A vegetable grower that shows its greenhouses to visitors wants a small tomato picking robot for its demonstration aisle. It should look like a figure, with a head and two arms, so that people understand at once what it does. It follows a white line on the floor, finds ripe tomatoes on both sides, cuts each one off and lays it in a tray that stands beside the aisle. With its other arm it shakes open flowers to pollinate them. A screen and a loudspeaker explain the work to the visitors.

The aisle is flat and covered. The air is warm and damp, but the robot is kept out of spray. Fruit hangs in from both sides, so the robot must neither brush it in passing nor bruise it in picking. Staff lift it over thresholds between them. Visitors stand close, so anyone must be able to stop it with one palm.

| Subject | Target or limit |
|---|---|
| Number | 5 a year |
| Parts and workshop time | under €9,000 each |
| Plan, arms drawn in | 700 × 700 mm at most |
| Height | 1,000 mm at most |
| Mass | 30 kg at most |
| Fruit | up to 250 g and 78 mm across |
| Squeeze on the fruit | 8 N a side at most |
| Stalk | takes 50 N to cut |
| Reach | fruit 350 mm from the aisle's middle, either side, 600 mm above the floor |
| Travel | 0.25 m/s |
| Supply and running time | 12 V; 2 h at 50 W on average |
| Stop control | ISO 13850; must not tip the robot when struck with 200 N |
| Screen | the grower's 11 inch monitor, VESA 75 mount |

**Design reasoning**

**Two rows from one narrow aisle**

Fruit hangs 350 mm from the middle on both sides, so I look first at how to face a row. Turning the whole robot is simplest. But a base long enough to stand firmly is about 610 mm long, and with its driven axle 135 mm behind the middle the nose sweeps 306 + 135 = 441 mm. That drives it into the plants. So the base stays on its line and a waist turns the torso.

The picking arm has 120 mm from swing axis to elbow, 145 to the wrist and 68 to the fruit: 333 mm straight. The hand also hangs 97 mm to one side of the upper arm. With the torso square to the row, the most I can reach is √(333² + 97²) = 347 mm, just short. The swing axis stands 280 mm from the torso's middle, so 15° more at the waist adds 280 × sin 15° = 72 mm. The waist therefore turns 105° each way and the reach becomes 419 mm. Gears of 36 and 54 teeth make that 315° at the servo, inside its 360°. A screw head under the torso meets a post at each end.

**What the arm weighs on its motors**

The worst pose is the arm straight and level. I estimate 0.27 kg of upper arm, 0.25 kg at the elbow, 0.2 kg of forearm, 0.43 kg of hand and 0.25 kg of fruit. Their moments about the shoulder add up to 0.294 kg m, or 2.9 N m.

Joint modules with brakes would hold this easily. At some €800 each, twelve would cost €9,600 and break the price aim alone. I take serial bus servos with position sensing and a current limit, though they have no brakes.

- Shoulder pitch: a large servo, 2.9 N m rated and 5.8 peak. Straight and level uses all of the rating.
- Swing: a brushless servo, 2.7 rated and 5.4 peak. With the arm straight out sideways it is slightly over its rating, so the controller must not rest there.
- Elbow: 0.14 kg m × 9.81 = 1.4 N m. A standard servo is rated at 1.2, so it drives through 18 and 27 teeth and gives 1.7.
- Forearm roll: hand and fruit sit 53 mm off its axis, 0.68 × 9.81 × 0.053 = 0.35 N m against 1.2.
- Wrist: the fruit adds 0.25 × 9.81 × 0.068 = 0.17 N m, and the hand's own weight lies close to the axis; 1.2 is ample.
- Waist: about 0.5 kg m² brought to 45°/s in 0.3 s takes 1.3 N m against 4.2.

A servo's own bearing should not carry an arm. Each shoulder shaft runs in two 6805 with centres 17 mm apart. The stretched arm loads the outer one with 1.4 × 9.81 × 316 / 17 = 255 N, about a tenth of its static rating. Nylon makes a light, clean shoulder disc but swells in damp air, so the bearings sit in an aluminium sleeve inside it. The roll drum is built the same way. The swing and wrist joints get a 623 opposite the horn, so both sides carry.

The waist spindle runs in a 6005 and a 6805 with centres 38.5 mm apart. The stretched arm's 6.7 N m puts 175 N on each. The spindle is hollow, with a 19 mm bore for the main loom.

**Holding a tomato without squeezing it**

Two pads could pinch the fruit. At the 8 N limit and a friction of 0.15 on damp skin they hold 2 × 8 × 0.15 = 2.4 N, and the fruit weighs 2.45 N. So I put a bowl under it. Two quarter-sphere cups, 68 mm across when closed, meet below, and a 78 mm tomato sits in their rounded rim. One servo turns both through equal gears. Its closing torque is to be held to 0.7 N m, which is 0.35 / 0.068 = 5 N a side.

Scissors above the cups cut the stalk, 34 mm from their pivot. The moment on each blade is 50 × 34 = 1,700 N mm. The driving pins are never closer than 48 mm to the pivot and run on 16 mm levers, so the two blades together need at most 2 × 1,700 / 48 × 16 = 1.13 N m, against 1.2 rated. The blades open 24 mm at the stalk and cross beyond it when shut.

**Base, battery and the palm**

Two 125 mm wheels drive, and two sprung castors in front keep both of them on the floor. At 270°/s the robot makes 0.29 m/s. The motors give 2 × 1 / 0.0625 = 32 N at their rating, while rolling takes about 7 N. A skid 20 mm above the floor catches a backward tilt at about 8°. A hooded line sensor rides 25 mm above the floor.

The run needs 100 Wh. A 12 Ah lead battery holds 144 Wh and weighs 3.7 kg. Lithium would be lighter, but the mass limit has room, the weight is useful low down, and lead is cheaper.

A stop button on the torso would turn away from people. Mine stands on the rear left of the deck, about 390 mm up, leaning outward by 30°. A push along its axis meets the floor 70 mm behind the middle and 17 mm to the right, well within the four wheels. With a lean of 45° it would meet the line between the two right wheels when the right castor has swung inward. The weight holds about that line with some 245 × 0.095 = 23 N m even with the arm stretched to that side, but a blow 20° flatter would tip the robot with 200 × 0.54 × sin 20° × sin 56° = 31 N m. At 30° such a blow presses down with 200 × cos 50° = 129 N, 68 mm outside the line, and that is only 129 × 0.068 = 9 N m. One 20° steeper lands 54 mm behind the driven axle and has 197 × 0.054 = 11 N m, which the weight holds, as its centre lies far more than 11 / 245 = 0.045 m ahead of that axle. The button drops a relay that feeds the wheels and all servos, and only a separate start button pulls that in again. The computer stays on.

**Making five**

A €5,000 mould would add €1,000 to each of the first five robots, so I have nothing moulded. Aluminium plates and folded pieces are laser cut from 5052 sheet. Most are 1.52, 3.04 or 4.76 mm thick, which keeps the bend radii few. Shafts, hubs and sleeves are turned from 6061 bar. Yokes, cups, head housing and gear covers have pockets or curved hollows and are sintered in PA12. All gears share module 1.5, so one hob cuts them. Arm webs and hand decks are acetal plate with tapped edges. The monitor screws to the back cover on its 75 mm pattern; globe, loudspeaker, camera and pollinating wand are bought.

**Leads, assembly, service**

Each servo has its own lead with a plug at both ends. Those of the arms leave beside the shoulder hubs and hang in loops outside the arm, so no arm joint has to be threaded. The head's cables pass a curved slot in its plate through 60° each way.

The chassis is built first, then the deck with the waist complete, then the shoulder walls, the roof with the head, and the arms. The torso stays open at front and back until every lead is plugged. Its covers then sink onto studs, and each takes one screw a side. For the battery and the boards in the base, the skirt comes off in two halves.

**Against the brief**

- Price: not costed; parts and workshop hours must be priced before an order. Bought servos, the lead battery and the absence of moulds serve it.
- Plan: met, about 615 × 630 mm with the elbows bent. In passing, the torso faces a row, which keeps arms and deck within some 250 mm of the aisle's middle, clear of the fruit. Height: met, 902 mm.
- Mass: 25 kg by estimate, to be weighed. Lifting: two people would take 12.5 kg each, but the model has no handles yet; these and their fixing must be drawn.
- Fruit: 250 g and 78 mm fit the bowl; bruising is to be tested. Squeeze: 5 N a side by calculation, but only with the cup servo's current limit at about 0.5 A. The parts list still sets 1.7 A, which allows 2.4 / 2 / 0.068 = 18 N, so that must be lowered, and the squeeze tested.
- Stalk: met by calculation at 50 N, as 1.13 N m without friction has little to spare under the servo's rating but is half of its 2.4 N m peak; to be tested on real stalks.
- Reach: met, 419 mm to the left and more to the right; on either side the level arm holds the fruit 345 + 75 + 187 − 8 = 599 mm above the floor, and the shoulder can lift it higher.
- Travel: met, 0.29 m/s.
- Supply and running time: 12 V met; 2 h uses 70 % of the battery's nominal charge, but lead gives less than that at some 4 A. The maker's figure for 2 h must be checked, a larger battery taken if it falls short, and the run tested.
- Stop control: for a push along the button's axis, tipping is met by calculation, as it lands within the wheels; a blow 20° flatter has 9 N m against 23; other slanting blows are to be tested; at 390 mm the button stands below the 0.6 to 1.7 m that ISO 13850 advises, so people must stoop to it, and that is a miss; a second button within that height, placed so that it neither turns away nor tips the robot, must be added before release; conformity with the rest of the standard is to be assessed.
- Monitor: met, VESA 75.
- Line, ripe fruit, flowers and tray: sensor, camera, wand and cups are in the model; following, finding and pollinating are to be tested in the aisle, and the grower must be asked where and how high the tray stands.

The price of joints without brakes is that the arms sink after a stop, from level by up to some 330 mm as I estimate, until they lie on the deck or hang beside it. The relay shorts their dead supply, so the motors slow them, and an arm that comes to rest on someone presses with 2.9 / 0.333 = 9 N at the hand or 2.9 / 0.12 = 24 N at the elbow, and can be lifted off. How fast the arms sink, and how hard they pinch close to a joint, must be measured before visitors come near. The blades are open, so visitors need distance. They will not always keep it, and the brief has them standing close, so here the robot misses its need. A guard must cover the blades, with a mouth for a stalk but no finger, not even a child's. How wide the mouth may be, how far behind it the edges must lie and how closely the arm must then aim have to be worked out with real stalks. The guard's weight takes the shoulder over its rating too, so the controller must not rest the arm straight and level. The torso seams are not sealed, so the boards need a protective lacquer against the damp, which the model doesn't show yet. Some poses inside the joint ranges would hit deck or torso, and only the controller prevents them; its limits have still to be worked out.

The guard is not yet in the model that follows. It protects people, so the robot can't be released for building before it is in.

design.py (build123d, millimetres) builds the pieces and their assembly, and ends with product, the parts list, where each made piece names the folder of its shop programs. Its other words: bodies: what moves as one, the first standing still; joins: how the copies of a body hold; joints: a tree, each at 0 in the pose drawn; stops: copies that meet at the end of a range; loops: pins that close a linkage; couples: gears, screws, belts and cables; rolls: how it runs on the floor; cables: drawn only; order: each copy with the way it comes from, and how far; show: about six seconds of the product at work; along: threaded on before the wire is fixed; carries: the load of its use; yearly: how many are made in a year; spec: the ratings, loads, sizes and flows of such a product; drives: what moves each axis; tools: tool points with their payload. Part 1 of 5:

FILE: design.py
"""Tomato picking robot: an oval base on two driven wheels, a faceted torso on a turning waist, a lamp head with a camera
a right arm with two cups and scissors, and a left arm with a pollinating wand."""

import math
from functools import cache

from build123d import *


# ---- Stock and standard sizes
THIN, MEDIUM, THICK = 1.52, 3.04, 4.76  # aluminium sheet
BEND_R = {THIN: 1.6, MEDIUM: 4.0, THICK: 6.4}
PITCH = {3: 0.5, 4: 0.7, 5: 0.8, 6: 1.0}
CLEAR = {3: 3.4, 4: 4.5, 5: 5.5, 6: 6.6}
SOCKET_HEAD = {3: (5.5, 2.5), 4: (7, 3), 5: (8.5, 4), 6: (10, 5)}  # ISO 4762: head, key
BUTTON_HEAD = {2.5: (4.7, 1.4, 1.5), 3: (5.7, 1.65, 2), 4: (7.6, 2.2, 2.5)}  # ISO 7380: head, height, key
SUNK_HEAD = {3: (6.72, 2), 4: (8.96, 2.5)}  # ISO 10642: head, key
BEARING = {623: (3, 10, 4, 5.2), 688: (8, 16, 5, 10.6), 6001: (12, 28, 8, 17.1), 6005: (25, 47, 12, 32), 6804: (20, 32, 7, 23.8),
           6805: (25, 37, 7, 28.8)}  # bore, outside, width, inner ring
SEAT = {number: round(size[1] - 0.02, 2) for number, size in BEARING.items()}  # bores that grip the outer rings, N7
SLIP_SEAT = {number: size[1] + 0.01 for number, size in BEARING.items()}  # bores that the outer rings slide into, H7
PLASTIC_SEAT = {688: 15.9, 6804: 31.92}  # in acetal, which takes up next to no water; still tight 25 degrees warmer
JOURNAL = {number: size[0] + (0.01 if size[0] > 10 else 0.008) for number, size in BEARING.items()}  # shafts that grip the inner rings, m5
SLIDING = 0.01  # what a shaft that slides in its ring is under size, g6
FLANGE_D, FLANGE_T = 18, 1.1  # of an F688
TAPPING_D, TAPPING_PILOT = 2.9, 2.3
INSERT_D = {3: 4, 4: 5}  # holes for heat-set inserts
PIN_D, PIN_SEAT, PIN_SLIP = 3, 2.98, 3.02
WASHER = {3: (3.2, 7, 0.5), 4: (4.3, 9, 0.8)}  # ISO 7089
LOCK_NUT = {3: (5.5, 2.4, 1.6), 4: (7, 3.2, 1.8), 5: (8, 4.7, 1.5)}  # ISO 10511: flats, height, collar
TIE_W, TIE_T = 3.6, 1
LOOM_TIE = (4.8, 1.3, 7)  # width, thickness, head
SMALL_WAY, LARGE_WAY, PLUG_WAY = 14, 22, 32  # holes for cable bushes
LEAD_IN = 0.5
END_PLAY = 0.1
CONTACT_GRIP = 0.04  # how far a plug or receptacle is drawn into what it grips
BOARD_T, BOARD_HOLE, WIRE_HOLE = 1.6, 3.2, 3.5  # a wire of 4 mm2 is soldered into the last
SPACER_D, SPACER_BORE, SPACER_H = 6, 3.2, 7.5
CLINCH_HOLE, STANDOFF_D, STUD_D = 5.4, 4.2, 4  # self-clinching nut M4, standoffs M2.5 and M3, flush stud M4

# ---- Serial bus servos: z along the shaft from the underside of the ears, x from the shaft toward the near end
SERVO = dict(near=10, far=30, width=20, below=28, top=10, ear=7, ear_t=2.5, holes=(14, -34), row=5, hole=4.2, horn=17.5, horn_d=20, spline=5.9)  # standard case 40 x 20, holes 48 x 10
BIG_SERVO = dict(near=16, far=49, width=30, below=34, top=14, ear=9, ear_t=5, holes=(21, -54), row=8.5, hole=4.5, horn=22, horn_d=25, spline=7.6)  # large case 65 x 30, holes 75 x 17
HORN_CIRCLE, HORN_T, HORN_FIT = 14, 4, 3.2  # disc horn with four M3; close holes for its screws
HORN_RECESS, HORN_PILOT, DOWEL_CIRCLE = 5, 2, 17  # in the middle of a horn; how deep a shaft sits over its rim; two holes in a large horn
SERVO_LEAD, SERVO_SOCKET = 5, (4, 10, 4)  # a keyed socket for three pins, this far above the bottom of the far end: depth, width, height
PLUG_L = 8  # of the plug that fills it
PLUG_PROUD = PLUG_L - SERVO_SOCKET[0]
LARGE_RATING, SWING_RATING, SMALL_RATING = (120, 5, 2.5), (85, 4, 2.6), (45, 3, 1.7)  # kg cm and A at stall; the limit in A that is set in it
MODULE, BACKLASH = 1.5, 0.2  # anodising takes up 0.05; the mesh is set by sliding the servo on its screws
PINION_TEETH, ELBOW_TEETH, GEAR_W = 18, 27, 7
GEAR_HUB_D, GEAR_HUB_H = 20, 2  # on the gears of 18 teeth
GEAR_TOP = GEAR_W + GEAR_HUB_H
WAIST_PINION_TEETH, WAIST_TEETH, WAIST_GEAR_W = 36, 54, 10

# ---- Base: x ahead, y to the left
END_R, SIDE_R, BLEND, SEAM_FLAT = 215, 315, 45, 20  # the oval: end arcs, side arcs, the angle at which they meet, half the flat at each seam
OVAL_SHIFT = (SIDE_R - END_R) * math.cos(math.radians(BLEND))
HALF_WIDTH = SIDE_R - OVAL_SHIFT
SKIRT_T, SKIRT_Z, SEAM_GAP = 1.21, 85, 0.4
SKIRT_SCREW_X, SKIRT_SCREW_Z = 10, (135, 225, 315)
DECK_Z, DECK_T, DECK_OVER = 345, 3.42, 2
DECK_NOTCH, DECK_NOTCH_ANGLE = (44, 5), 29  # length and depth; on each side arc, ahead of the seam
PULL_ANGLE, PULL_Z, PULL_W, PULL_SCREWS = 27, 120, 20, (31, 40)  # the hook on the right of the rear skirt
SKIRT_H = DECK_Z - DECK_T - 0.6 - SKIRT_Z
CHASSIS_Z = 98
CHASSIS_TOP = CHASSIS_Z + THICK
POST, POST_AT, POST_THREAD = 16, 100, 15
POST_H = DECK_Z - DECK_T - CHASSIS_TOP
STAY_W, STAY_FOOT, STAY_SCREWS, STAY_STUD = 40, 46, (20, 36), 28
WHEEL_D, WHEEL_W, RIM_D, WHEEL_X, WHEEL_Y = 125, 24, 113, -135, 158
RIM_GROOVE = (5, 2)  # width and depth for the rib of the tyre
WHEEL_WEB, WHEEL_CIRCLE, CAP_D, CAP_T = 16, 28, 40, 3
AXLE_Z = WHEEL_D / 2
AXLE_D, AXLE_END, AXLE_FLANGE, AXLE_PILOT, AXLE_FLAT, AXLE_FLAT_L = 12, 103, 6, 16, 5.5, 12
BLOCK_W, BLOCK_T, BLOCK_Y, BLOCK_UNDER, BLOCK_WAY, DRIVE_SCREW_X = 50, 26, 124, 21, 23, 17
MOTOR_Y, MOTOR_DROP, MOTOR_CIRCLE, MOTOR_FOOT, MOTOR_FOOT_SCREW, MOTOR_LEG = 76, 7, 31, 36, 24, 66  # 37 mm gearmotor
COUPLING_Y, COUPLING_L, COUPLING_D, COUPLING_SCREWS = 85, 30, 25, (6, 24)
CASTER_AT, CASTER_D, CASTER_TRAIL, CASTER_HOLES = (165, 110), 75, 25, (23, 23)  # holes 46 x 46
SKID_X, SKID_D, SKID_CLEAR = -275, 25, 20  # meets the floor when the robot is pushed back 8 degrees
BATTERY = (98, 151, 95)  # 12 V 12 Ah block
STRAP_W, STRAP_SCREW_X, STRAP_END, PAD_T, PAD_FREE = 40, 68, 80, 4, 6
POLE_H, RECEPTACLE = 8, (9, 5, 14)  # the battery's blades, and what is pushed over them
FUSE_HOLDER, FUSE_TAB, FUSE_TAB_T, FUSE_LEAD_Z = (18, 44, 28), 17, 3, 20  # on the strap, in line with the plus pole
BOND_AT, LUG_T, LUG_L, LUG_D, LUG_Z = (235, -26), 1, 18, 6, 3.2  # the screw and the ring lug that tie the chassis to minus
POWER_BOARD, POWER_BOARD_X = (120, 110), 155
DRIVE_BOARD, DRIVE_BOARD_X = (80, 100), -150
BOARD_EDGE = 5
POWER_SOCKETS = dict(battery=(42, 36), switch=(-26, 36), charger=(12, 50), torso=(0, 19), start=(-3, 8), stop=(9, 8), servos=(-14, -30),
                     wheels=(3, -44), frame=(42, 20))
DRIVE_SOCKETS = dict(supply=(12, 42), left=(-34, 22), right=(-34, -22), line=(29, 22), range=(29, 1), usb=(12, -47))
CHASSIS_WAYS = [(-215, 0), (232, 76)]  # cable ways
SENSOR_X, SENSOR_W, SENSOR_FLANGE, SENSOR_LOW, SENSOR_SCREW_Y = 285, 70, 28, 48, 24
LINE_BOARD, LINE_SOCKET = (26, 110), (0, -48)
LINE_EYE_X, LINE_PITCH, LINE_PAIR, LINE_BORE = 8, 18, 8, 6.6
HOOD_CLEAR, HOOD_WALL, HOOD_RAMP, HOOD_ROOM = 25, 2.5, 10, 3
RANGE_Z, RANGE_HOLES = 73, 37
PANEL_X, PANEL_W, PANEL_H, PANEL_FOOT, PANEL_SCREW = -294, 110, 110, 50, (24, 35)
PANEL_WINDOW = (60, 125, 210)  # width, from, to
START_AT, SWITCH_AT, JACK_AT = (0, 80), (-14, 44), (16, 44)
STOP_ANGLE, STOP_R, STOP_Z, STOP_TILT, STOP_H = 140, 186, 24, 30, 21  # the stop button: on the rear left of the deck, leaning outward
POD_W, POD_FACE, POD_WALL, POD_ROOM, POD_HEEL = 56, 48, 4, 38, 3  # the wedge that carries it
POD_MIDDLE, POD_SCREW, POD_WAY, POD_POST = -10, (20, 23.5), (38, 26), (-16, -40)  # its screws, the opening under it, the post beside it
PLINTH, PLINTH_H, PLINTH_T, PLINTH_TAB, PLINTH_TAB_AT = 260, 63, 3, 30, 75

# ---- Waist: z from the top of the deck
WAIST_H, WAIST_HOUSING_H, WAIST_LOW_BEARING = 75, 54, 6
WAIST_FOOT_D, WAIST_FOOT_T, WAIST_FOOT_CIRCLE, WAIST_BODY_D, WAIST_PILOT = 86, 6, 72, 58, 46
SPINDLE_BORE, SPINDLE_FLANGE_D, SPINDLE_FLANGE_T, SPINDLE_CIRCLE, SPINDLE_PILOT, WAIST_GEAR_BORE = 19, 70, 7, 54, 24, 36
CLIP_GROOVE, CLIP_W = 23.9, 1.3  # DIN 471 for a 25 shaft
WAIST_GEAR_Z = WAIST_H - SPINDLE_FLANGE_T - WAIST_GEAR_W
WAIST_CENTRES = MODULE * (WAIST_TEETH + WAIST_PINION_TEETH) / 2
PILLAR_H = WAIST_GEAR_Z - BIG_SERVO["horn"]
BRIDGE_W, BRIDGE_T, BRIDGE_WAY, BRIDGE_FOOT, BRIDGE_THREAD = 44, 7.94, 24, 17, 8.5  # under the servo's far ears, over its socket
DECK_WAY = (-WAIST_CENTRES, -80)
GUARD_R, GUARD_WALL, GUARD_H, GUARD_LUG, GUARD_LUG_T = (46, 33), 2, 72, 16, 4  # inside radii round gear and pinion
GUARD_SCREWS = [(54, 0), (-34, 48), (-34, -48)]
WAIST_SWING, WAIST_STOP_R, WAIST_STOP_D, WAIST_STOP_H = 105, 85, 14, WAIST_H - 1  # the head of a screw under the torso meets a post on the deck at each end
WAIST_STOP_ANGLE = WAIST_SWING + 2 * math.degrees(math.asin((WAIST_STOP_D + SOCKET_HEAD[6][0]) / 4 / WAIST_STOP_R))

# ---- Torso: z from its underside
HALF_DEPTH, HALF_SPAN, TORSO_H = 102, 150, 285
UPPER_CUT, LOWER_CUT = (71, 112, 138), (51, 63, 87)  # what a corner loses along x, y and z
WALL_Y = HALF_SPAN - THIN
WALL_IN = WALL_Y - THICK
FACET_SEAM, FACET_TAB = 1.6, 14
COVER_TAB, COVER_SCREW, COVER_STUD = 24, (87, 117), (87, 104)  # each tab of a cover hangs on a stud, and one screw keeps it there
SIDE_STUD = (32, 40)  # flush under the paint
SIDE_TOP_SCREW = (-34, 262)  # beside the upper facet
WALL_FOOT, WALL_HEAD, WALL_EAR, WALL_WIDE, WALL_FLANGE = 42, 26, 38, 70, 34  # half widths of the shoulder wall and its flanges
WALL_SCREW_Y, WALL_FOOT_X, WALL_HEAD_X = 124, 32, 15
MONITOR, MONITOR_Z, BEZEL_T, SCREEN, SCREEN_UP, VESA = (296, 208, 46), 145, 22, (236, 158), 8, 75
MONITOR_SEAM, MONITOR_STEP = (11, 0.8), (55, 4)  # between bezel and shell: behind the front, wide; where the shell gets deeper: above its foot, by
MONITOR_WAY, MONITOR_BAY, VIDEO_UP, SUPPLY_UP = (0, -52), (44, 36, 12), 5, -8  # the bay for its two plugs
SPEAKER, SPEAKER_Z, WOOFER, TWEETER = (115, 172, 29), 166, (-19, 102), (58, 40)  # height above the middle, diameter
SPEAKER_HOLES, SPEAKER_WAY = (36, 62), (0, -30)
TRAY_X, TRAY_W, TRAY_H, TRAY_FOOT, TRAY_SCREW, TRAY_WAY, STANDOFF_H = -55, 190, 190, 30, (17, 60), (0, 30), 10
SERVO_BOARD, SERVO_BOARD_AT = (120, 60), (0, 150)  # across and up the tray
SERVO_CHANNELS = {"right shoulder": LARGE_RATING, "right swing": SWING_RATING,
                  **dict.fromkeys(("right elbow", "forearm", "wrist", "cups", "scissors", "neck"), SMALL_RATING), "waist": LARGE_RATING,
                  "left elbow": SMALL_RATING, "left swing": SWING_RATING, "left shoulder": LARGE_RATING}
SERVO_SOCKETS = dict(supply=(0, -22), bus=(-38, -22), wand=(42, -22), **{name: (8 * k - 44, 14) for k, name in enumerate(SERVO_CHANNELS)})
COMPUTER_AT, COMPUTER_HOLES, COMPUTER_HOLE = (-45, 70), (29, 24.5), 2.7  # four M2.5 on 58 x 49
AMPLIFIER_AT, LOGIC_SUPPLY_AT, MODULE_HOLES = (55, 92), (55, 50), 22

# ---- Shoulder: z outward from the side face
SHOULDER_Z = 187
DISC_D, DISC_T, DISC_EDGE, DISC_CIRCLE, DISC_SINK, DISC_SINK_D = 150, 30, 8, 124, 11, 7.5
STEP_D, STEP_T = 104, 47
DISC_POCKET, DISC_PILOT, SHOULDER_SEATS = 108, 114, (20, 37)  # where the two bearings start
SLEEVE_D, SLEEVE_FLANGE_T = 44, 5
SLEEVE_CIRCLE, SLEEVE_SCREW_ANGLE, SLEEVE_SINK = 92, 115, 4
SHOULDER_HORN = WALL_IN - HALF_SPAN - BIG_SERVO["ear_t"] + BIG_SERVO["horn"]
SHAFT_END = SHOULDER_SEATS[1] + BEARING[6805][2] + END_PLAY
SHAFT_BORE, DOWEL_DEPTH = 8, 6
LOOM_AT, LOOM_HOLE = (31, -31), 12  # a servo plug passes beside the other leads
LEAD_D, LOOM_R = 1.8, (2.1, 1.3)  # thickness of a flat three-core servo lead; how far each lies from the middle of the right and the left loom
HUB_D, HUB_T, HUB_BOSS_D, HUB_FACE, HUB_WELL, HUB_FLOOR = 76, 6, 58, 60, 22, 52.5
YOKE_FOOT, YOKE_SCREW, YOKE_HALF, YOKE_NOSE, YOKE_NUT_Z = 5, (12, 20), 15, 20, -31.5
YOKE_CHANNEL = (26, 18, -18)  # to the swing servo's socket: length, width, height of its roof
SWING_OUT = {"right": 130, "left": 106}  # from the side face to the swing axis

# ---- Upper arm: origin on the swing axis, x ahead, y toward the torso, hanging along -z
UPPER_ARM, FORK, PLATE_T, WEB_T, WEB_IN = 120, 26.25, 4, 6, 9
PLATE_HALF, WEB_TOP, WEB_END, WEB_SCREWS, WEB_TAB = 17, -28, -138, (-40, -128), (-84, 16)
PLATE_DISC = {"right": 23, "left": 33}
HORN_PLATE_T = {"right": 3.42, "left": PLATE_T}  # aluminium carries the picking arm, acrylic the wand
PLATE_END = {"right": -140, "left": -164}
ELBOW_CENTRES = MODULE * (PINION_TEETH + ELBOW_TEETH) / 2
WEB_OUT = WEB_IN + WEB_T
EDGE_THREAD = 7.5
ELBOW_FLANGE_D, ELBOW_FLANGE_T, ELBOW_SCREW, ELBOW_PILOT, ELBOW_PIN_Y = 36, 4, (7, 12), 8, -3.7
KEY_HOLE, HEAD_HOLE = 4, 7  # with the arm straight a key reaches the flange's screws, whose heads back into the inner web
ELBOW_SEAT = WEB_IN - FLANGE_T  # the flanges of the bearings lie inside the webs
EYE_AT, EYE_REACH, EYE_T, LEADS_D = (14.5, -72), 7.5, 2, 4.2  # the cable tie on the outer web, and the three leads in it
ELBOW_FACE = WEB_OUT + 1 + ELBOW_FLANGE_T

# ---- Forearm: origin where the roll axis crosses the elbow axis, x toward the hand
FOREARM = 145
DRUM_D, DRUM_L, DRUM_FLAT, DRUM_LAND, DRUM_PILOT_DEPTH, DRUM_SCREW = 60, 30, 24, 6, 4, (14.5, 18)
ROLL_PLATE_T = 8
ROLL_SLEEVE_D, ROLL_FLANGE_T, ROLL_FLANGE_FLAT = 36, 2.5, DRUM_FLAT - 0.5
ROLL_HORN = -DRUM_L / 2 - ROLL_PLATE_T - SERVO["ear_t"] + SERVO["horn"]
ROLL_SEATS = (DRUM_L / 2 - DRUM_LAND - 2 * BEARING[6804][2], DRUM_L / 2 - BEARING[6804][2])
ROLL_SHAFT_L, ROLL_PIN_X, WRIST_SCREW_X = 41.5, 25, 86
TUBE_D, TUBE_BORE, TUBE_END = 30, 20.1, 96
TUBE_TIE_AT = (56, 235)  # along and round the forearm
WRIST_SPIGOT, WRIST_HALF, WRIST_NOSE = 20, 14, 19
WRIST_FORK_HALF, WRIST_FORK_REACH, WRIST_BOSS_D = 12, 26, 14
WRIST_SEAT = BEARING[623][1] - 0.01  # N7 in aluminium
WRIST_IDLER = SERVO["horn"] - 2 * FORK + 0.5  # the face that the idler bearing is drawn against

# ---- Hand: origin on the wrist axis in its middle, x toward the fruit
HAND_IN, HAND_BACK, HAND_FRONT, HAND_HALF_H = 31, -18, 16, 47
HAND_DECK_Z, HAND_DECK_T, HAND_SCREW_X, HAND_SLOT_Y = 45, 6, 10, 22.5
HAND_OFFSET = SERVO["horn"] + MEDIUM + THIN + HAND_IN
GEAR_Y = MODULE * PINION_TEETH / 2
GEAR_Z = SERVO["horn"] - SERVO["top"] - HAND_DECK_T  # above the outer face of a deck
FINGER_T, FINGER_DISC, FINGER_W, FINGER_END, FINGER_SCREWS, BUSH_D = MEDIUM, 12, 14, 44, (28, 37), 6
BUSH_H = GEAR_Z + GEAR_TOP + FINGER_T + 0.4
GEAR_COVER_WALL, GEAR_COVER_SCREW, TIP_CLEAR, FACE_CLEAR = 1.5, 12.8, 0.7, 0.4  # the covers keep clear of tooth tips, and of faces that turn
GEAR_COVER_H = GEAR_Z + GEAR_TOP - FACE_CLEAR
HAND_EYE_Z = -24  # the cable tie on the hand's back
FRUIT_X, CUP_R, CUP_WALL, CUP_RIM_Z = 68, 34, 2, -30
FRUIT_D = 78  # a tomato of 250 g; the cups close under it, and it sits in their rim
FRUIT_Z = CUP_RIM_Z + math.sqrt((FRUIT_D / 2) ** 2 - (CUP_R - CUP_WALL) ** 2)
LEVER, PIVOT_X, PIVOT_D, PIVOT_BORE, BLADE_Z = 16, 34, 6, 4.1, 17
SCISSORS_SHUT, SCISSORS_OPEN = -8, 75  # shut, the edges have crossed right out to the tips
WAVE_WASHER, WAVE_GAP = (6.4, 12, 0.25), 0.7  # bore, outside, thickness; its fitted height
BLADE_L, BLADE_W, BLADE_HEEL, BEVEL, HANDLE_ANGLE, HANDLE_SLOT = 44, 7, 9, 30, 15, (47, 53.5)
EDGE_SLANT = 4  # an edge aims past the pivot, so the two cross at one point that runs from heel to tip

# ---- Wand: origin on the left elbow axis, x along the wand
HOLDER, WAND_OFFSET = (40, 38), 39
WAND_TUBE_D, WAND_TUBE_WALL, WAND_TUBE_END, WAND_D, WAND_NECK, WAND_SEAT, WAND_TIP = 26, 3, 150, 19.6, 12, -14, 208
COLLAR_D, COLLAR_L, COLLAR_SOCKET = 32, 45, 15
COLLAR_RING_D, COLLAR_RING = 39, (27, 32, 41)  # where the ring near its tip starts to rise, is up, and ends

# ---- Neck and head: z from the roof, and from the head plate
NECK_D, NECK_H, NECK_SEAT, NECK_CIRCLE, NECK_WAY = 75, 40, 20, 58, 12
NECK_HORN = SERVO["horn"] - SERVO["top"] - THICK
NECK_SWING = 60
HEAD_PLATE_D, HEAD_PLATE_T, HEAD_PILOT = 180, 4, 8
HEAD_D, HEAD_FLAT, HEAD_WALL, HEAD_FOOT, HEAD_FLOOR, HEAD_H, HEAD_CIRCLE = 176, 73, 2.5, 5, 3, 64, 136
GLOBE_D, GLOBE_WALL, GLOBE_FACET, GLOBE_LIP = 180, 2.5, 1.1, (1.2, 2)
GLOBE_RINGS = [(17, 30), (29, 28), (41, 24), (53, 19), (65, 13), (77, 7), (90, 1)]  # latitude, facets
GLOBE_SCREWS, GLOBE_SCREW_Z, GLOBE_BOSS = (45, 135, 225, 315), 5, 8
DISPLAY, DISPLAY_Z, DISPLAY_SCREWS, DISPLAY_BOSS = (52, 28), 35, 32, 10
DRIVER_HOLE = 6  # in the far flat, in line with each screw of the display
CAMERA_Z, CAMERA_TILT, CAMERA_PROUD, CAMERA_TAIL, CAMERA_BOSS = 36, 12, 4, 24, (36, 26)
CAMERA_BACK, CAMERA_SOCKET, THUMB_SCREWS, THUMB_ANGLE = -33, (10, 4.5, 5), (9.5, 19.5), 65
LAMP_BOARD_D, LAMP_BOARD_Z, LAMP_CIRCLE, LAMP_MOTOR_HOLES, LENS_UP = 108, 56, 96, 46, 16
LAMP_SOCKETS = dict(supply=(0, 42), motor=(0, -34))

# ---- The pose, in degrees
BASE_TURN, WAIST, NECK = -90, 86, -22
SHOULDER, SWING, ELBOW, ROLL, WRIST, CUPS, SCISSORS = 21, 18, 105, 12, -30, 10, 52
LEFT_SHOULDER, LEFT_SWING, LEFT_ELBOW = 10, 0, 88

X, Y, Z = Vector(1, 0, 0), Vector(0, 1, 0), Vector(0, 0, 1)
STANDING = (Align.CENTER, Align.CENTER, Align.MIN)
HANGING = (Align.CENTER, Align.CENTER, Align.MAX)


# ======== Sketches and patterns that several pieces use
def at(point, z=Z, x=None):
    """A place at point whose z axis runs along z."""
    z = Vector(z).normalized()
    return Plane(origin=point, z_dir=z, x_dir=x or (Y if abs(z.X) > 0.9 else X - z * z.X)).location


def polar(radius, angle):
    return radius * math.cos(math.radians(angle)), radius * math.sin(math.radians(angle))


def ring_of(diameter, count=4, start=45):
    return [polar(diameter / 2, start + 360 * k / count) for k in range(count)]


def corners(x, y, about=(0, 0)):
    return [(about[0] + i * x, about[1] + j * y) for i in (-1, 1) for j in (-1, 1)]


def board_holes(size, about=(0, 0)):
    return corners(size[0] / 2 - BOARD_EDGE, size[1] / 2 - BOARD_EDGE, about)


def servo_holes(size):
    return [(x, side * size["row"]) for x in size["holes"] for side in (-1, 1)]


def moved(place, points):
    """Points of a pattern, seen from the frame in which it stands at place."""
    return [(place * Pos(*p)).position for p in points]


HORN_HOLES, DOWELS = ring_of(HORN_CIRCLE), ring_of(DOWEL_CIRCLE, 2, 0)
HORN_DOWEL = DOWELS[0]


def half_section(*points):
    """The outline that a round piece is revolved from: (diameter, z), or (diameter, z, chamfer)."""
    spots, outline = [Vector(p[0] / 2, p[1]) for p in points], []
    for k, (point, spot) in enumerate(zip(points, spots)):
        beside = (spots[k - 1], spots[(k + 1) % len(spots)])
        outline += [spot + (other - spot).normalized() * point[2] for other in beside] if len(point) > 2 else [spot]
    with BuildSketch(Plane.XZ) as section:
        Polygon(*outline, align=None)
    return section.sketch


def bent_strip(plane, thickness, *path):
    """The section of a bent sheet. The path is one of its faces with sharp corners; the metal lies to its left."""
    path, radius = [Vector(p) for p in path], BEND_R[thickness]
    ways = [(b - a).normalized() for a, b in zip(path, path[1:])]
    lefts = [Z.cross(way) for way in ways]
    other = [p + (a + b) * (thickness / (1 + a.dot(b))) for p, a, b in zip(path, [lefts[0], *lefts], [*lefts, lefts[-1]])]
    with BuildSketch(plane) as section:
        Polygon(*path, *other[::-1], align=None)
        for k in range(1, len(path) - 1):
            inner, outer = (other[k], path[k]) if ways[k - 1].cross(ways[k]).Z > 0 else (path[k], other[k])
            fillet(section.vertices().sort_by_distance(outer)[0], radius + thickness)
            fillet(section.vertices().sort_by_distance(inner)[0], radius)
    return section.sketch


def oval(grow):
    """The plan of the base, so much larger all round than the outside of the skirt."""
    side, end = SIDE_R + grow, END_R + grow
    crest, tip = (SEAM_FLAT, HALF_WIDTH + grow), (SEAM_FLAT + OVAL_SHIFT + end, 0)
    blend = Vector(SEAM_FLAT + OVAL_SHIFT, 0) + Vector(polar(end, BLEND))
    with BuildSketch() as plan:
        with BuildLine():
            Line((0, crest[1]), crest)
            RadiusArc(crest, blend, side)
            ThreePointArc(blend, tip, (blend.X, -blend.Y))
            RadiusArc((blend.X, -blend.Y), (crest[0], -crest[1]), side)
            Line((crest[0], -crest[1]), (0, -crest[1]))
            mirror(about=Plane.YZ)
        make_face()
    return plan.sketch


def belt_outline(large, small, distance):
    """Two circles, the small one on +x, and the tangents between them."""
    angle = math.degrees(math.acos((large - small) / distance))
    near, far = [[Vector(x, 0) + Vector(polar(radius, side * angle)) for side in (1, -1)] for x, radius in ((0, large), (distance, small))]
    with BuildSketch() as outline:
        with BuildLine():
            ThreePointArc(near[0], (-large, 0), near[1])
            Line(near[1], far[1])
            ThreePointArc(far[1], (distance + small, 0), far[0])
            Line(far[0], near[0])
        make_face()
    return outline.sketch


def gear_outline(teeth, z=0):
    """Involute teeth of 20 degrees, the first on +x."""
    pitch = MODULE * teeth / 2
    base, root, tip = pitch * math.cos(math.radians(20)), pitch - 1.25 * MODULE, pitch + MODULE
    involute = lambda r: math.tan(math.acos(min(base / r, 1))) - math.acos(min(base / r, 1))
    half = lambda r: math.degrees((math.pi * MODULE - BACKLASH) / (4 * pitch) + involute(pitch) - involute(r))
    start = max(base, root)
    radii = [start + (tip - start) * k / 4 for k in range(5)]
    with BuildSketch(Plane.XY.offset(z)) as outline:
        with BuildLine():
            for middle in (360 * k / teeth for k in range(teeth)):
                for side in (-1, 1):
                    Spline(*[polar(r, middle + side * half(r)) for r in radii])
                    if root < base:
                        Line(polar(root, middle + side * half(base)), polar(base, middle + side * half(base)))
                ThreePointArc(polar(tip, middle - half(tip)), polar(tip, middle), polar(tip, middle + half(tip)))
                ThreePointArc(polar(root, middle + half(start)), polar(root, middle + 180 / teeth), polar(root, middle + 360 / teeth - half(start)))
        make_face()
    return outline.sketch


def servo_window(size):
    """The opening for the case of a servo whose shaft stands at the origin."""
    with BuildSketch() as window:
        with Locations(((size["near"] - size["far"]) / 2, 0)):
            RectangleRounded(size["near"] + size["far"] + 0.6, size["width"] + 0.6, 1.5)
    return window.sketch


@cache
def blind_thread(d, depth):
    """What a tap and its drill take out below z = 0."""
    core, floor = d - PITCH[d], -depth - 2 * PITCH[d]
    with BuildPart() as hole:
        revolve(half_section((0, 0), (d, 0), (d, -depth), (core, -depth), (core, floor), (0, floor - 0.3 * core)), Axis.Z)
    return hole.part


def blind_hole(d, depth):
    """What a drill takes out below z = 0."""
    with BuildPart() as hole:
        revolve(half_section((0, 0), (d, 0), (d, -depth), (0, -depth - 0.3 * d)), Axis.Z)
    return hole.part


def sunk_seat(d):
    """Radii of a clearance hole and of the countersink for an ISO 10642 head."""
    return CLEAR[d] / 2, SUNK_HEAD[d][0] / 2


# ======== Base
SIDES = (1, -1)
POD_AT = Pos(-SEAM_FLAT - OVAL_SHIFT, 0) * Rot(0, 0, STOP_ANGLE) * Pos(STOP_R, 0)  # under the middle of the stop button, x outward
STOP_AT = Pos(0, 0, STOP_Z) * Rot(0, STOP_TILT, 0)  # on the face of the pod
POD_SCREWS = corners(*POD_SCREW, (POD_MIDDLE, 0))
POST_HOLES = corners(POST_AT, POST_AT) + [tuple(p)[:2] for p in moved(POD_AT, [POD_POST])]
BLOCK_HOLES = corners(DRIVE_SCREW_X, BLOCK_Y + BLOCK_T / 2, (WHEEL_X, 0))
MOTOR_FOOT_HOLES = corners(DRIVE_SCREW_X, MOTOR_Y + MOTOR_FOOT_SCREW, (WHEEL_X, 0))
MOTOR_HOLES = [(x, y - MOTOR_DROP) for x, y in (polar(MOTOR_CIRCLE / 2, angle) for angle in (0, 180, 240, 300))]
CASTER_SCREWS = [p for side in SIDES for p in corners(*CASTER_HOLES, (CASTER_AT[0], side * CASTER_AT[1]))]
STRAP_HOLES = [(side * STRAP_SCREW_X, 0) for side in SIDES]
BATTERY_POLES = [(side * 28, BATTERY[1] / 2 - 14) for side in SIDES]
FUSE_STUD = (BATTERY_POLES[0][0] - FUSE_TAB, 0)
STAY_HOLES = [(0, side * (HALF_WIDTH - SKIRT_T - y)) for side in SIDES for y in STAY_SCREWS]
STAY_STUDS = [(0, side * (HALF_WIDTH - SKIRT_T - STAY_STUD)) for side in SIDES]
PANEL_HOLES = [(PANEL_X + PANEL_SCREW[0], side * PANEL_SCREW[1]) for side in SIDES]
SENSOR_HOLES = [(SENSOR_X - SENSOR_FLANGE / 2 - 3, side * SENSOR_SCREW_Y) for side in SIDES]
LINE_SCREWS = [(0, side * SENSOR_SCREW_Y) for side in SIDES]
LINE_LIGHTS, LINE_EYES = ([(LINE_EYE_X, LINE_PITCH * k + side * LINE_PAIR / 2) for k in range(-2, 3)] for side in SIDES)
PULL_AT = Pos(SEAM_FLAT, -OVAL_SHIFT) * Rot(0, 0, 90 - PULL_ANGLE) * Pos(SIDE_R, 0, PULL_Z - SKIRT_Z)  # on the rear skirt, x outward
WAIST_STOPS = [polar(WAIST_STOP_R, side * WAIST_STOP_ANGLE) for side in SIDES]
BASE_BOARD_HOLES = board_holes(POWER_BOARD, (POWER_BOARD_X, 0)) + board_holes(DRIVE_BOARD, (DRIVE_BOARD_X, 0))
WAIST_SERVO_AT = Pos(-WAIST_CENTRES, 0) * Rot(0, 0, 90)
PILLAR_HOLES, BRIDGE_HOLES = servo_holes(BIG_SERVO)[:2], servo_holes(BIG_SERVO)[2:]
BRIDGE_FEET = [(BIG_SERVO["holes"][1], side * BRIDGE_FOOT) for side in SIDES]
WAIST_SERVO_HOLES = moved(WAIST_SERVO_AT, PILLAR_HOLES + BRIDGE_FEET)
PLINTH_SIDES = [Rot(0, 0, turn) * at((PLINTH / 2 - PLINTH_T, PLINTH_T / 2, 0), X, Y) for turn in (0, 90, 180, 270)]


def make_chassis():
    """The plate that carries drive, battery and posts"""
    with BuildPart() as chassis:
        extrude(oval(-SKIRT_T - 1.5), THICK, dir=Z)
        with BuildSketch():
            with Locations([(WHEEL_X, side * (WHEEL_Y + 56)) for side in SIDES]):
                RectangleRounded(WHEEL_D - 5, 120, 6)
            with Locations([(40, side * 165) for side in SIDES]):
                RectangleRounded(130, 56, 14)
            with Locations(CHASSIS_WAYS):
                Circle(LARGE_WAY / 2)
        extrude(amount=THICK, mode=Mode.SUBTRACT)
        for d, places in ((CLEAR[6], [*POST_HOLES, (SKID_X, 0)]), (CLEAR[5], BLOCK_HOLES + CASTER_SCREWS),
                          (4, MOTOR_FOOT_HOLES + STRAP_HOLES + STAY_HOLES + PANEL_HOLES + SENSOR_HOLES + [BOND_AT]), (3, BASE_BOARD_HOLES)):
            with Locations(places):
                Hole(d / 2)
    return chassis.part


def make_post():
    with BuildPart() as post:
        Box(POST, POST, POST_H, align=STANDING)
        with Locations(at((0, 0, POST_H)), at((0, 0, 0), -Z)):
            add(blind_thread(6, POST_THREAD), mode=Mode.SUBTRACT)
    return post.part


def skid_blank():
    with BuildPart() as blank:
        revolve(half_section((0, SKID_CLEAR - CHASSIS_Z), (SKID_D, SKID_CLEAR - CHASSIS_Z, 5), (SKID_D, 0, LEAD_IN), (0, 0)), Axis.Z)
    return blank.part


def make_tail_skid():
    """Hangs under the tail, clear of the floor; z from the underside of the chassis"""
    with BuildPart() as skid:
        add(skid_blank())
        add(blind_thread(6, 18), mode=Mode.SUBTRACT)
    return skid.part


def make_deck():
    with BuildPart() as deck:
        extrude(oval(DECK_OVER), DECK_T, dir=-Z)
        with BuildSketch():
            for turn in (0, 90, 180, 270):
                with Locations([Rot(0, 0, turn) * Pos((PLINTH - PLINTH_T) / 2, PLINTH_T / 2 + side * PLINTH_TAB_AT) for side in SIDES]):
                    Rectangle(PLINTH_T + 0.5, PLINTH_TAB + 0.4)
            Circle(WAIST_PILOT / 2 + 0.15)
            with Locations(DECK_WAY):
                Circle(SMALL_WAY / 2)
            with Locations([Pos(SEAM_FLAT, -side * OVAL_SHIFT) * Rot(0, 0, side * (90 - DECK_NOTCH_ANGLE)) * Pos(SIDE_R + DECK_OVER, 0)
                            for side in SIDES]):
                RectangleRounded(2 * DECK_NOTCH[1], DECK_NOTCH[0], 3)
            with Locations(POD_AT * Pos(-STOP_Z * math.tan(math.radians(STOP_TILT)), 0)):
                RectangleRounded(*POD_WAY, 8)  # the stop button's contact block goes through
        extrude(amount=-DECK_T, mode=Mode.SUBTRACT)
        for d, places in ((CLEAR[6], POST_HOLES + WAIST_STOPS), (CLEAR[5], ring_of(WAIST_FOOT_CIRCLE)), (CLEAR[4], WAIST_SERVO_HOLES),
                          (STUD_D, STAY_STUDS), (CLEAR[3], moved(POD_AT, POD_SCREWS)), (3, GUARD_SCREWS)):
            with Locations(places):
                Hole(d / 2)
    return deck.part


def make_stop_pod():
    """Turns the stop button to a free palm, and aims its push at the floor between the wheels"""
    toe, crest = moved(STOP_AT, [(side * POD_FACE / 2, 0) for side in SIDES])
    heel = crest.X - (crest.Z - POD_HEEL) * math.tan(math.radians(STOP_TILT))
    with BuildPart() as pod:
        with BuildSketch(Plane.XZ) as outline:
            Polygon((heel, 0), (toe.X, 0), (toe.X, toe.Z), (crest.X, crest.Z), (heel, POD_HEEL), align=None)
            fillet(outline.vertices().filter_by_position(Axis.Y, 1, crest.Z + 1), 3)
        extrude(amount=POD_W / 2, both=True)
        with Locations(STOP_AT):
            Hole(11.2, POD_WALL)  # 22 mm panel hole
        with Locations(STOP_AT * Pos(0, 0, -POD_WALL)):
            Cylinder(POD_ROOM / 2, 2 * POD_FACE, align=HANGING, mode=Mode.SUBTRACT)
        with Locations([at(p, -Z) for p in POD_SCREWS]):
            Hole(TAPPING_PILOT / 2, 12)
    return pod.part


def make_front_skirt():
    with BuildPart() as skirt:
        extrude(oval(0), SKIRT_H, dir=Z)
        extrude(oval(-SKIRT_T), SKIRT_H, dir=Z, mode=Mode.SUBTRACT)
        split(bisect_by=Plane.YZ.offset(SEAM_GAP))
        with Locations([at((SKIRT_SCREW_X, 0, z - SKIRT_Z), Y) for z in SKIRT_SCREW_Z]):
            Hole(CLEAR[3] / 2)
    return skirt.part


def make_rear_skirt():
    """The front skirt with a window for the main switch and the start button"""
    width, low, high = PANEL_WINDOW
    with BuildPart() as skirt:
        add(make_front_skirt())
        with Locations((-PANEL_X, 0, low - SKIRT_Z)):
            Box(40, width, high - low, align=STANDING, mode=Mode.SUBTRACT)
        with Locations([PULL_AT * at((0, 0, z), X) for z in PULL_SCREWS]):
            Hole(CLEAR[3] / 2, 5)
    return skirt.part


def make_skirt_pull():
    """A hook that opens downward; x outward from the skirt."""
    with BuildPart() as pull:
        with BuildSketch(Plane.XZ) as outline:
            Polygon((-1, 2), (3, 2), (3, 25), (9, 25), (9, 0), (17, 0), (17, 32), (7, 55), (-1, 55), align=None)
            fillet(outline.vertices().filter_by_position(Axis.X, 2, 20), 2)
        extrude(amount=PULL_W / 2, both=True)
        with Locations((-SIDE_R, 0)):
            Cylinder(SIDE_R, 120, rotation=(0, 0, 180), mode=Mode.SUBTRACT)
        with Locations([at((0, 0, z), X) for z in PULL_SCREWS]):
            Hole(TAPPING_PILOT / 2, 9.5)
    return pull.part


def make_skirt_stay():
    """Joins chassis and deck behind a seam of the skirt, and takes the screws of both halves"""
    with BuildPart() as stay:
        extrude(bent_strip(Plane.XZ, MEDIUM, (-STAY_FOOT, 0), (0, 0), (0, POST_H), (-STAY_FOOT, POST_H)), STAY_W / 2, both=True)
        with Locations([(-x, 0, MEDIUM) for x in STAY_SCREWS] + [(-STAY_STUD, 0, POST_H)]):
            Hole(CLEAR[4] / 2, MEDIUM)
        with Locations([at((0, side * SKIRT_SCREW_X, z - CHASSIS_TOP), X) for side in SIDES for z in SKIRT_SCREW_Z]):
            Hole(1.5)
    return stay.part


def make_plinth_plate():
    """One side of the mirror fence; each butts on the next."""
    with BuildPart() as plate:
        with BuildSketch():
            Rectangle(PLINTH - PLINTH_T, PLINTH_H, align=(Align.CENTER, Align.MIN))
            with Locations([(side * PLINTH_TAB_AT, 0) for side in SIDES]):
                Rectangle(PLINTH_TAB, PLINTH_T, align=(Align.CENTER, Align.MAX))
        extrude(amount=PLINTH_T)
    return plate.part


def make_bearing_block():
    """Hangs under the chassis; a bearing slides in on each side of a land. z runs outward along the axle, y up."""
    seat, top, depth = SLIP_SEAT[6001], CHASSIS_Z - AXLE_Z, BEARING[6001][2] + END_PLAY / 2
    with BuildPart() as block:
        with BuildSketch() as face:
            with Locations((0, -BLOCK_UNDER)):
                Rectangle(BLOCK_W, top + BLOCK_UNDER, align=(Align.CENTER, Align.MIN))
            fillet(face.vertices().group_by(Axis.Y)[0], 12)
        extrude(amount=BLOCK_T)
        revolve(half_section((0, 0), (seat + 2 * LEAD_IN, 0), (seat, LEAD_IN), (seat, depth), (BLOCK_WAY, depth), (BLOCK_WAY, BLOCK_T - depth),
                             (seat, BLOCK_T - depth), (seat, BLOCK_T - LEAD_IN), (seat + 2 * LEAD_IN, BLOCK_T), (0, BLOCK_T)), Axis.Z,
                             mode=Mode.SUBTRACT)
        with Locations([at((side * DRIVE_SCREW_X, top, BLOCK_T / 2), Y) for side in SIDES]):
            add(blind_thread(5, 13), mode=Mode.SUBTRACT)
    return block.part


def sleeve(outside, bore, length, edge=0.3):
    with BuildPart() as ring:
        revolve(half_section((bore, 0), (outside, 0, edge), (outside, length, edge), (bore, length)), Axis.Z)
    return ring.part


def bearing_spacer(number, outside, length):
    """Stands between two inner rings, which are pressed home against it; the land between the outer rings is 0.1 shorter"""
    return sleeve(outside, BEARING[number][0] + 0.1, length, 0.2)


def make_axle_spacer():
    return bearing_spacer(6001, 16, BLOCK_T - 2 * BEARING[6001][2])


def make_axle():
    """z is the distance from the middle of the base."""
    shoulder, flange, pilot = BLOCK_Y + BLOCK_T, WHEEL_Y - AXLE_FLANGE, AXLE_PILOT - 0.1
    end, journal, coupled = AXLE_D - SLIDING, JOURNAL[6001], AXLE_END + AXLE_FLAT_L + 2
    groove = (BLOCK_Y - END_PLAY - 1.3, BLOCK_Y - END_PLAY)  # for an E-clip DIN 6799 - 9
    with BuildPart() as axle:
        revolve(half_section((0, AXLE_END), (end, AXLE_END, LEAD_IN), (end, coupled), (journal, coupled + 2), (journal, groove[0]), (9, groove[0]),
                             (9, groove[1]), (journal, groove[1]), (journal, shoulder), (16, shoulder), (16, flange),
                             (CAP_D, flange, LEAD_IN), (CAP_D, WHEEL_Y, LEAD_IN), (pilot, WHEEL_Y), (pilot, WHEEL_Y + WHEEL_WEB + CAP_T, LEAD_IN),
                             (0, WHEEL_Y + WHEEL_WEB + CAP_T)), Axis.Z)
        with Locations((0, -AXLE_FLAT - 2, AXLE_END)):
            Box(AXLE_D, 4, AXLE_FLAT_L, align=STANDING, mode=Mode.SUBTRACT)
        with Locations(ring_of(WHEEL_CIRCLE)):
            Hole(2, WHEEL_Y)
    return axle.part


def make_wheel():
    with BuildPart() as wheel:
        revolve(half_section((AXLE_PILOT, 0, LEAD_IN), (RIM_D, 0, 1), (RIM_D, WHEEL_W, 1), (CAP_D + 2, WHEEL_W, 1), (CAP_D + 2, WHEEL_WEB),
                             (AXLE_PILOT, WHEEL_WEB)), Axis.Z)
        with Locations((0, 0, (WHEEL_W - RIM_GROOVE[0]) / 2)):
            add(make_ring(RIM_D - 2 * RIM_GROOVE[1], WHEEL_D, RIM_GROOVE[0]), mode=Mode.SUBTRACT)
        with Locations(ring_of(WHEEL_CIRCLE)):
            Hole(CLEAR[4] / 2)
    return wheel.part


def make_hub_cap():
    with BuildPart() as cap:
        Cylinder(CAP_D / 2, CAP_T, align=STANDING)
        Hole(AXLE_PILOT / 2 + 0.15)
        with Locations(ring_of(WHEEL_CIRCLE)):
            Hole(CLEAR[4] / 2)
    return cap.part


def make_motor_bracket():
    """Origin on the face of the gearmotor at its shaft; z outward, y up."""
    top = CHASSIS_Z - AXLE_Z
    with BuildPart() as bracket:
        extrude(bent_strip(Plane.YZ, MEDIUM, (top - MOTOR_LEG, 0), (top, 0), (top, MOTOR_FOOT)), BLOCK_W / 2, both=True)
        Hole(6.3)
        with Locations(MOTOR_HOLES):
            Hole(CLEAR[3] / 2)
        with Locations([at((side * DRIVE_SCREW_X, top, MOTOR_FOOT_SCREW), Y) for side in SIDES]):
            Hole(CLEAR[4] / 2)
    return bracket.part


def make_battery_tray():
    reach = BATTERY[1] / 2 + BEND_R[THIN] + THIN
    with BuildPart() as tray:
        extrude(bent_strip(Plane.YZ, THIN, (-reach, 18), (-reach, 0), (reach, 0), (reach, 18)), STRAP_END, both=True)
        with Locations(STRAP_HOLES):
            Hole(CLEAR[4] / 2)
    return tray.part


def make_battery_strap():
    side, top = BATTERY[0] / 2 + 2, BATTERY[2] + PAD_T
    with BuildPart() as strap:
        extrude(bent_strip(Plane.XZ, THIN, (-STRAP_END, 0), (-side, 0), (-side, top), (side, top), (side, 0), (STRAP_END, 0)), STRAP_W / 2, both=True)
        with Locations(STRAP_HOLES):
            Hole(CLEAR[4] / 2)
        with Locations(FUSE_STUD):
            Hole(STUD_D / 2)
    return strap.part


def make_battery_pad():
    """Foam that the strap squeezes."""
    with BuildPart() as pad:
        Box(BATTERY[0] - 10, STRAP_W, PAD_FREE, align=STANDING)
    return pad.part


def make_service_panel():
    """Carries start button, main switch and charging socket; origin at its heel."""
    with BuildPart() as panel:
        extrude(bent_strip(Plane.XZ, MEDIUM, (0, PANEL_H), (0, 0), (PANEL_FOOT, 0)), PANEL_W / 2, both=True)
        with Locations([(x - PANEL_X, y) for x, y in PANEL_HOLES]):
            Hole(CLEAR[4] / 2)
        with Locations((SKID_X - PANEL_X, 0)):
            Hole(SOCKET_HEAD[6][0] / 2 + 0.5)
        for (y, z), d in ((START_AT, 16.4), (SWITCH_AT, 12.4), (JACK_AT, 8.3)):
            with Locations(at((0, y, z), X)):
                Hole(d / 2)
    return panel.part


def make_sensor_bracket():
    """Hangs the line sensor over the floor, and the range sensor on its front; x from its front face, z from the floor."""
    with BuildPart() as bracket:
        extrude(bent_strip(Plane.XZ, MEDIUM, (-SENSOR_FLANGE, SENSOR_LOW), (0, SENSOR_LOW), (0, CHASSIS_Z), (-SENSOR_FLANGE, CHASSIS_Z)),
                SENSOR_W / 2, both=True)
        with Locations([(x - SENSOR_X, y, CHASSIS_Z) for x, y in SENSOR_HOLES]):
            Hole(CLEAR[4] / 2, 5)
        with Locations([(x - SENSOR_X, y, SENSOR_LOW) for x, y in SENSOR_HOLES]):
            Hole(CLEAR[3] / 2, 5)
        with Locations([at((0, side * RANGE_HOLES / 2, RANGE_Z), X) for side in SIDES]):
            Hole(1.5)
        with Locations(at((0, 0, RANGE_Z), X)):
            Hole(5)
    return bracket.part


def make_line_hood():
    """Shades and guards the line board, and rides over what lies in the way; z down from the back of the board"""
    half, sole = LINE_BOARD[0] / 2 + HOOD_WALL, SENSOR_LOW - SPACER_H - HOOD_CLEAR
    with BuildPart() as hood:
        with BuildSketch(Plane.XZ):
            Polygon((-half, 0), (half + HOOD_RAMP, 0), (half + HOOD_RAMP, sole - HOOD_RAMP), (half, sole), (HOOD_RAMP - half, sole),
                    (-half, sole - HOOD_RAMP), align=None)
        extrude(amount=LINE_BOARD[1] / 2 + HOOD_WALL, both=True)
        Box(LINE_BOARD[0] + 1, LINE_BOARD[1] + 1, BOARD_T, align=STANDING, mode=Mode.SUBTRACT)
        with BuildSketch(Plane.XY.offset(BOARD_T)):
            RectangleRounded(LINE_BOARD[0] - 2, LINE_BOARD[1] - 2, 1)
            with Locations((LINE_EYE_X, 0)):
                Rectangle(10, 5 * LINE_PITCH, mode=Mode.SUBTRACT)
            with Locations(LINE_SCREWS):
                Circle(4.5, mode=Mode.SUBTRACT)
        extrude(amount=HOOD_ROOM, mode=Mode.SUBTRACT)
        with Locations(LINE_LIGHTS + LINE_EYES):
            Hole(LINE_BORE / 2)
        with Locations([(x, y, sole) for x, y in LINE_SCREWS]):
            CounterBoreHole(CLEAR[3] / 2, 3.25, sole - BOARD_T - HOOD_ROOM)
    return hood.part


def circuit_board(size, holes, hole_d=BOARD_HOLE):
    with BuildPart() as board:
        with BuildSketch():
            RectangleRounded(*size, 2)
        extrude(amount=BOARD_T)
        with Locations(holes):
            Hole(hole_d / 2)
    return board.part


def make_power_board():
    with BuildPart() as board:
        add(circuit_board(POWER_BOARD, board_holes(POWER_BOARD)))
        with Locations(POWER_SOCKETS["frame"]):
            Hole(WIRE_HOLE / 2)
    return board.part


def make_drive_board():
    return circuit_board(DRIVE_BOARD, board_holes(DRIVE_BOARD))


def make_line_board():
    return circuit_board(LINE_BOARD, LINE_SCREWS)


def make_servo_board():
    return circuit_board(SERVO_BOARD, board_holes(SERVO_BOARD))


def make_spacer():
    return sleeve(SPACER_D, SPACER_BORE, SPACER_H, 0.2)

# ======== Waist
def make_waist_housing():
    """A 6005 from above carries the torso; a 6805 from below carries the base when the robot is lifted by it."""
    upper, lower = BEARING[6005], BEARING[6805]
    seat, land = WAIST_HOUSING_H - upper[2], WAIST_LOW_BEARING + lower[2]
    with BuildPart() as housing:
        revolve(half_section((SEAT[6805], -3, LEAD_IN), (WAIST_PILOT, -3, LEAD_IN), (WAIST_PILOT, 0), (WAIST_FOOT_D, 0, LEAD_IN),
                             (WAIST_FOOT_D, WAIST_FOOT_T, LEAD_IN), (WAIST_BODY_D, WAIST_FOOT_T), (WAIST_BODY_D, WAIST_HOUSING_H, LEAD_IN),
                             (SEAT[6005], WAIST_HOUSING_H, LEAD_IN), (SEAT[6005], seat), (42, seat), (42, land + 4), (33, land + 4), (33, land),
                             (SEAT[6805], land)), Axis.Z)
        with Locations(ring_of(WAIST_FOOT_CIRCLE)):
            Hole(2.5)
    return housing.part


def make_waist_spindle():
    """Hollow, for the main loom."""
    journal, groove, flange = JOURNAL[6005], WAIST_LOW_BEARING - END_PLAY, WAIST_H - SPINDLE_FLANGE_T
    seat, foot, run_in = WAIST_GEAR_BORE - 0.08, BEARING[6805][0] - SLIDING, WAIST_HOUSING_H - BEARING[6005][2]
    with BuildPart() as spindle:
        revolve(half_section((SPINDLE_BORE, 1, LEAD_IN), (foot, 1, LEAD_IN), (foot, groove - CLIP_W), (CLIP_GROOVE, groove - CLIP_W),
                             (CLIP_GROOVE, groove), (foot, groove), (foot, run_in - 2), (journal, run_in), (journal, WAIST_HOUSING_H),
                             (31, WAIST_HOUSING_H),
                             (31, WAIST_GEAR_Z - 1), (seat, WAIST_GEAR_Z - 1, LEAD_IN), (seat, flange), (SPINDLE_FLANGE_D, flange, LEAD_IN),
                             (SPINDLE_FLANGE_D, WAIST_H, LEAD_IN), (SPINDLE_PILOT, WAIST_H),
                             (SPINDLE_PILOT, WAIST_H + 4, LEAD_IN), (SPINDLE_BORE, WAIST_H + 4, 1)), Axis.Z)
        with Locations([(x, y, WAIST_H) for x, y in ring_of(SPINDLE_CIRCLE)]):
            Hole(2, 10)
        with Locations([(x, y, WAIST_H) for x, y in ring_of(SPINDLE_CIRCLE, start=0)]):
            Hole(2.5, 10)
    return spindle.part


def spur_gear(teeth, width, bore, holes, hole_d, hub=0):
    top = width + hub
    with BuildPart() as gear:
        extrude(gear_outline(teeth), width, dir=Z)
        if hub:
            Cylinder(GEAR_HUB_D / 2, top, align=STANDING)
        revolve(half_section((0, 0), (bore + 0.6, 0), (bore, 0.3), (bore, top - 0.3), (bore + 0.6, top), (0, top)), Axis.Z, mode=Mode.SUBTRACT)
        with Locations(holes):
            Hole(hole_d / 2)
    return gear.part


def make_waist_gear():
    return spur_gear(WAIST_TEETH, WAIST_GEAR_W, WAIST_GEAR_BORE, ring_of(SPINDLE_CIRCLE), CLEAR[4])


def make_waist_pinion():
    return spur_gear(WAIST_PINION_TEETH, WAIST_GEAR_W, BUSH_D, HORN_HOLES, HORN_FIT)


def make_servo_pillar():
    return sleeve(9, CLEAR[4], PILLAR_H)


def make_servo_bridge():
    """Carries the far ears of the waist servo, and leaves the way to its socket open; y up from the deck."""
    with BuildPart() as bridge:
        with BuildSketch():
            Rectangle(BRIDGE_W, PILLAR_H, align=(Align.CENTER, Align.MIN))
            RectangleRounded(BRIDGE_WAY, 2 * BRIDGE_WAY, 4, mode=Mode.SUBTRACT)
        extrude(amount=BRIDGE_T / 2, both=True)
        with Locations([at((x, PILLAR_H, 0), Y) for _, x in BRIDGE_HOLES] + [at((x, 0, 0), -Y) for _, x in BRIDGE_FEET]):
            add(blind_thread(4, BRIDGE_THREAD), mode=Mode.SUBTRACT)
    return bridge.part


def make_waist_stop():
    with BuildPart() as post:
        Cylinder(WAIST_STOP_D / 2, WAIST_STOP_H, align=STANDING)
        with Locations(at((0, 0, 0), -Z)):
            add(blind_thread(6, POST_THREAD), mode=Mode.SUBTRACT)
    return post.part


def make_waist_guard():
    """Keeps fingers out of the waist gears; the servo fills its notch"""
    with BuildPart() as guard:
        with BuildSketch():
            with Locations(GUARD_SCREWS):
                Circle(GUARD_LUG / 2)
        extrude(amount=GUARD_LUG_T)
        for wall, mode in ((GUARD_WALL, Mode.ADD), (0, Mode.SUBTRACT)):
            extrude(Rot(0, 0, 180) * belt_outline(GUARD_R[0] + wall, GUARD_R[1] + wall, WAIST_CENTRES), GUARD_H, dir=Z, mode=mode)
        with Locations((-WAIST_CENTRES, -BIG_SERVO["far"])):
            Box(BIG_SERVO["width"] + 3, BIG_SERVO["far"], PILLAR_H + BIG_SERVO["top"] + 2, align=STANDING, mode=Mode.SUBTRACT)
        with Locations(GUARD_SCREWS):
            Hole(CLEAR[3] / 2)
    return guard.part
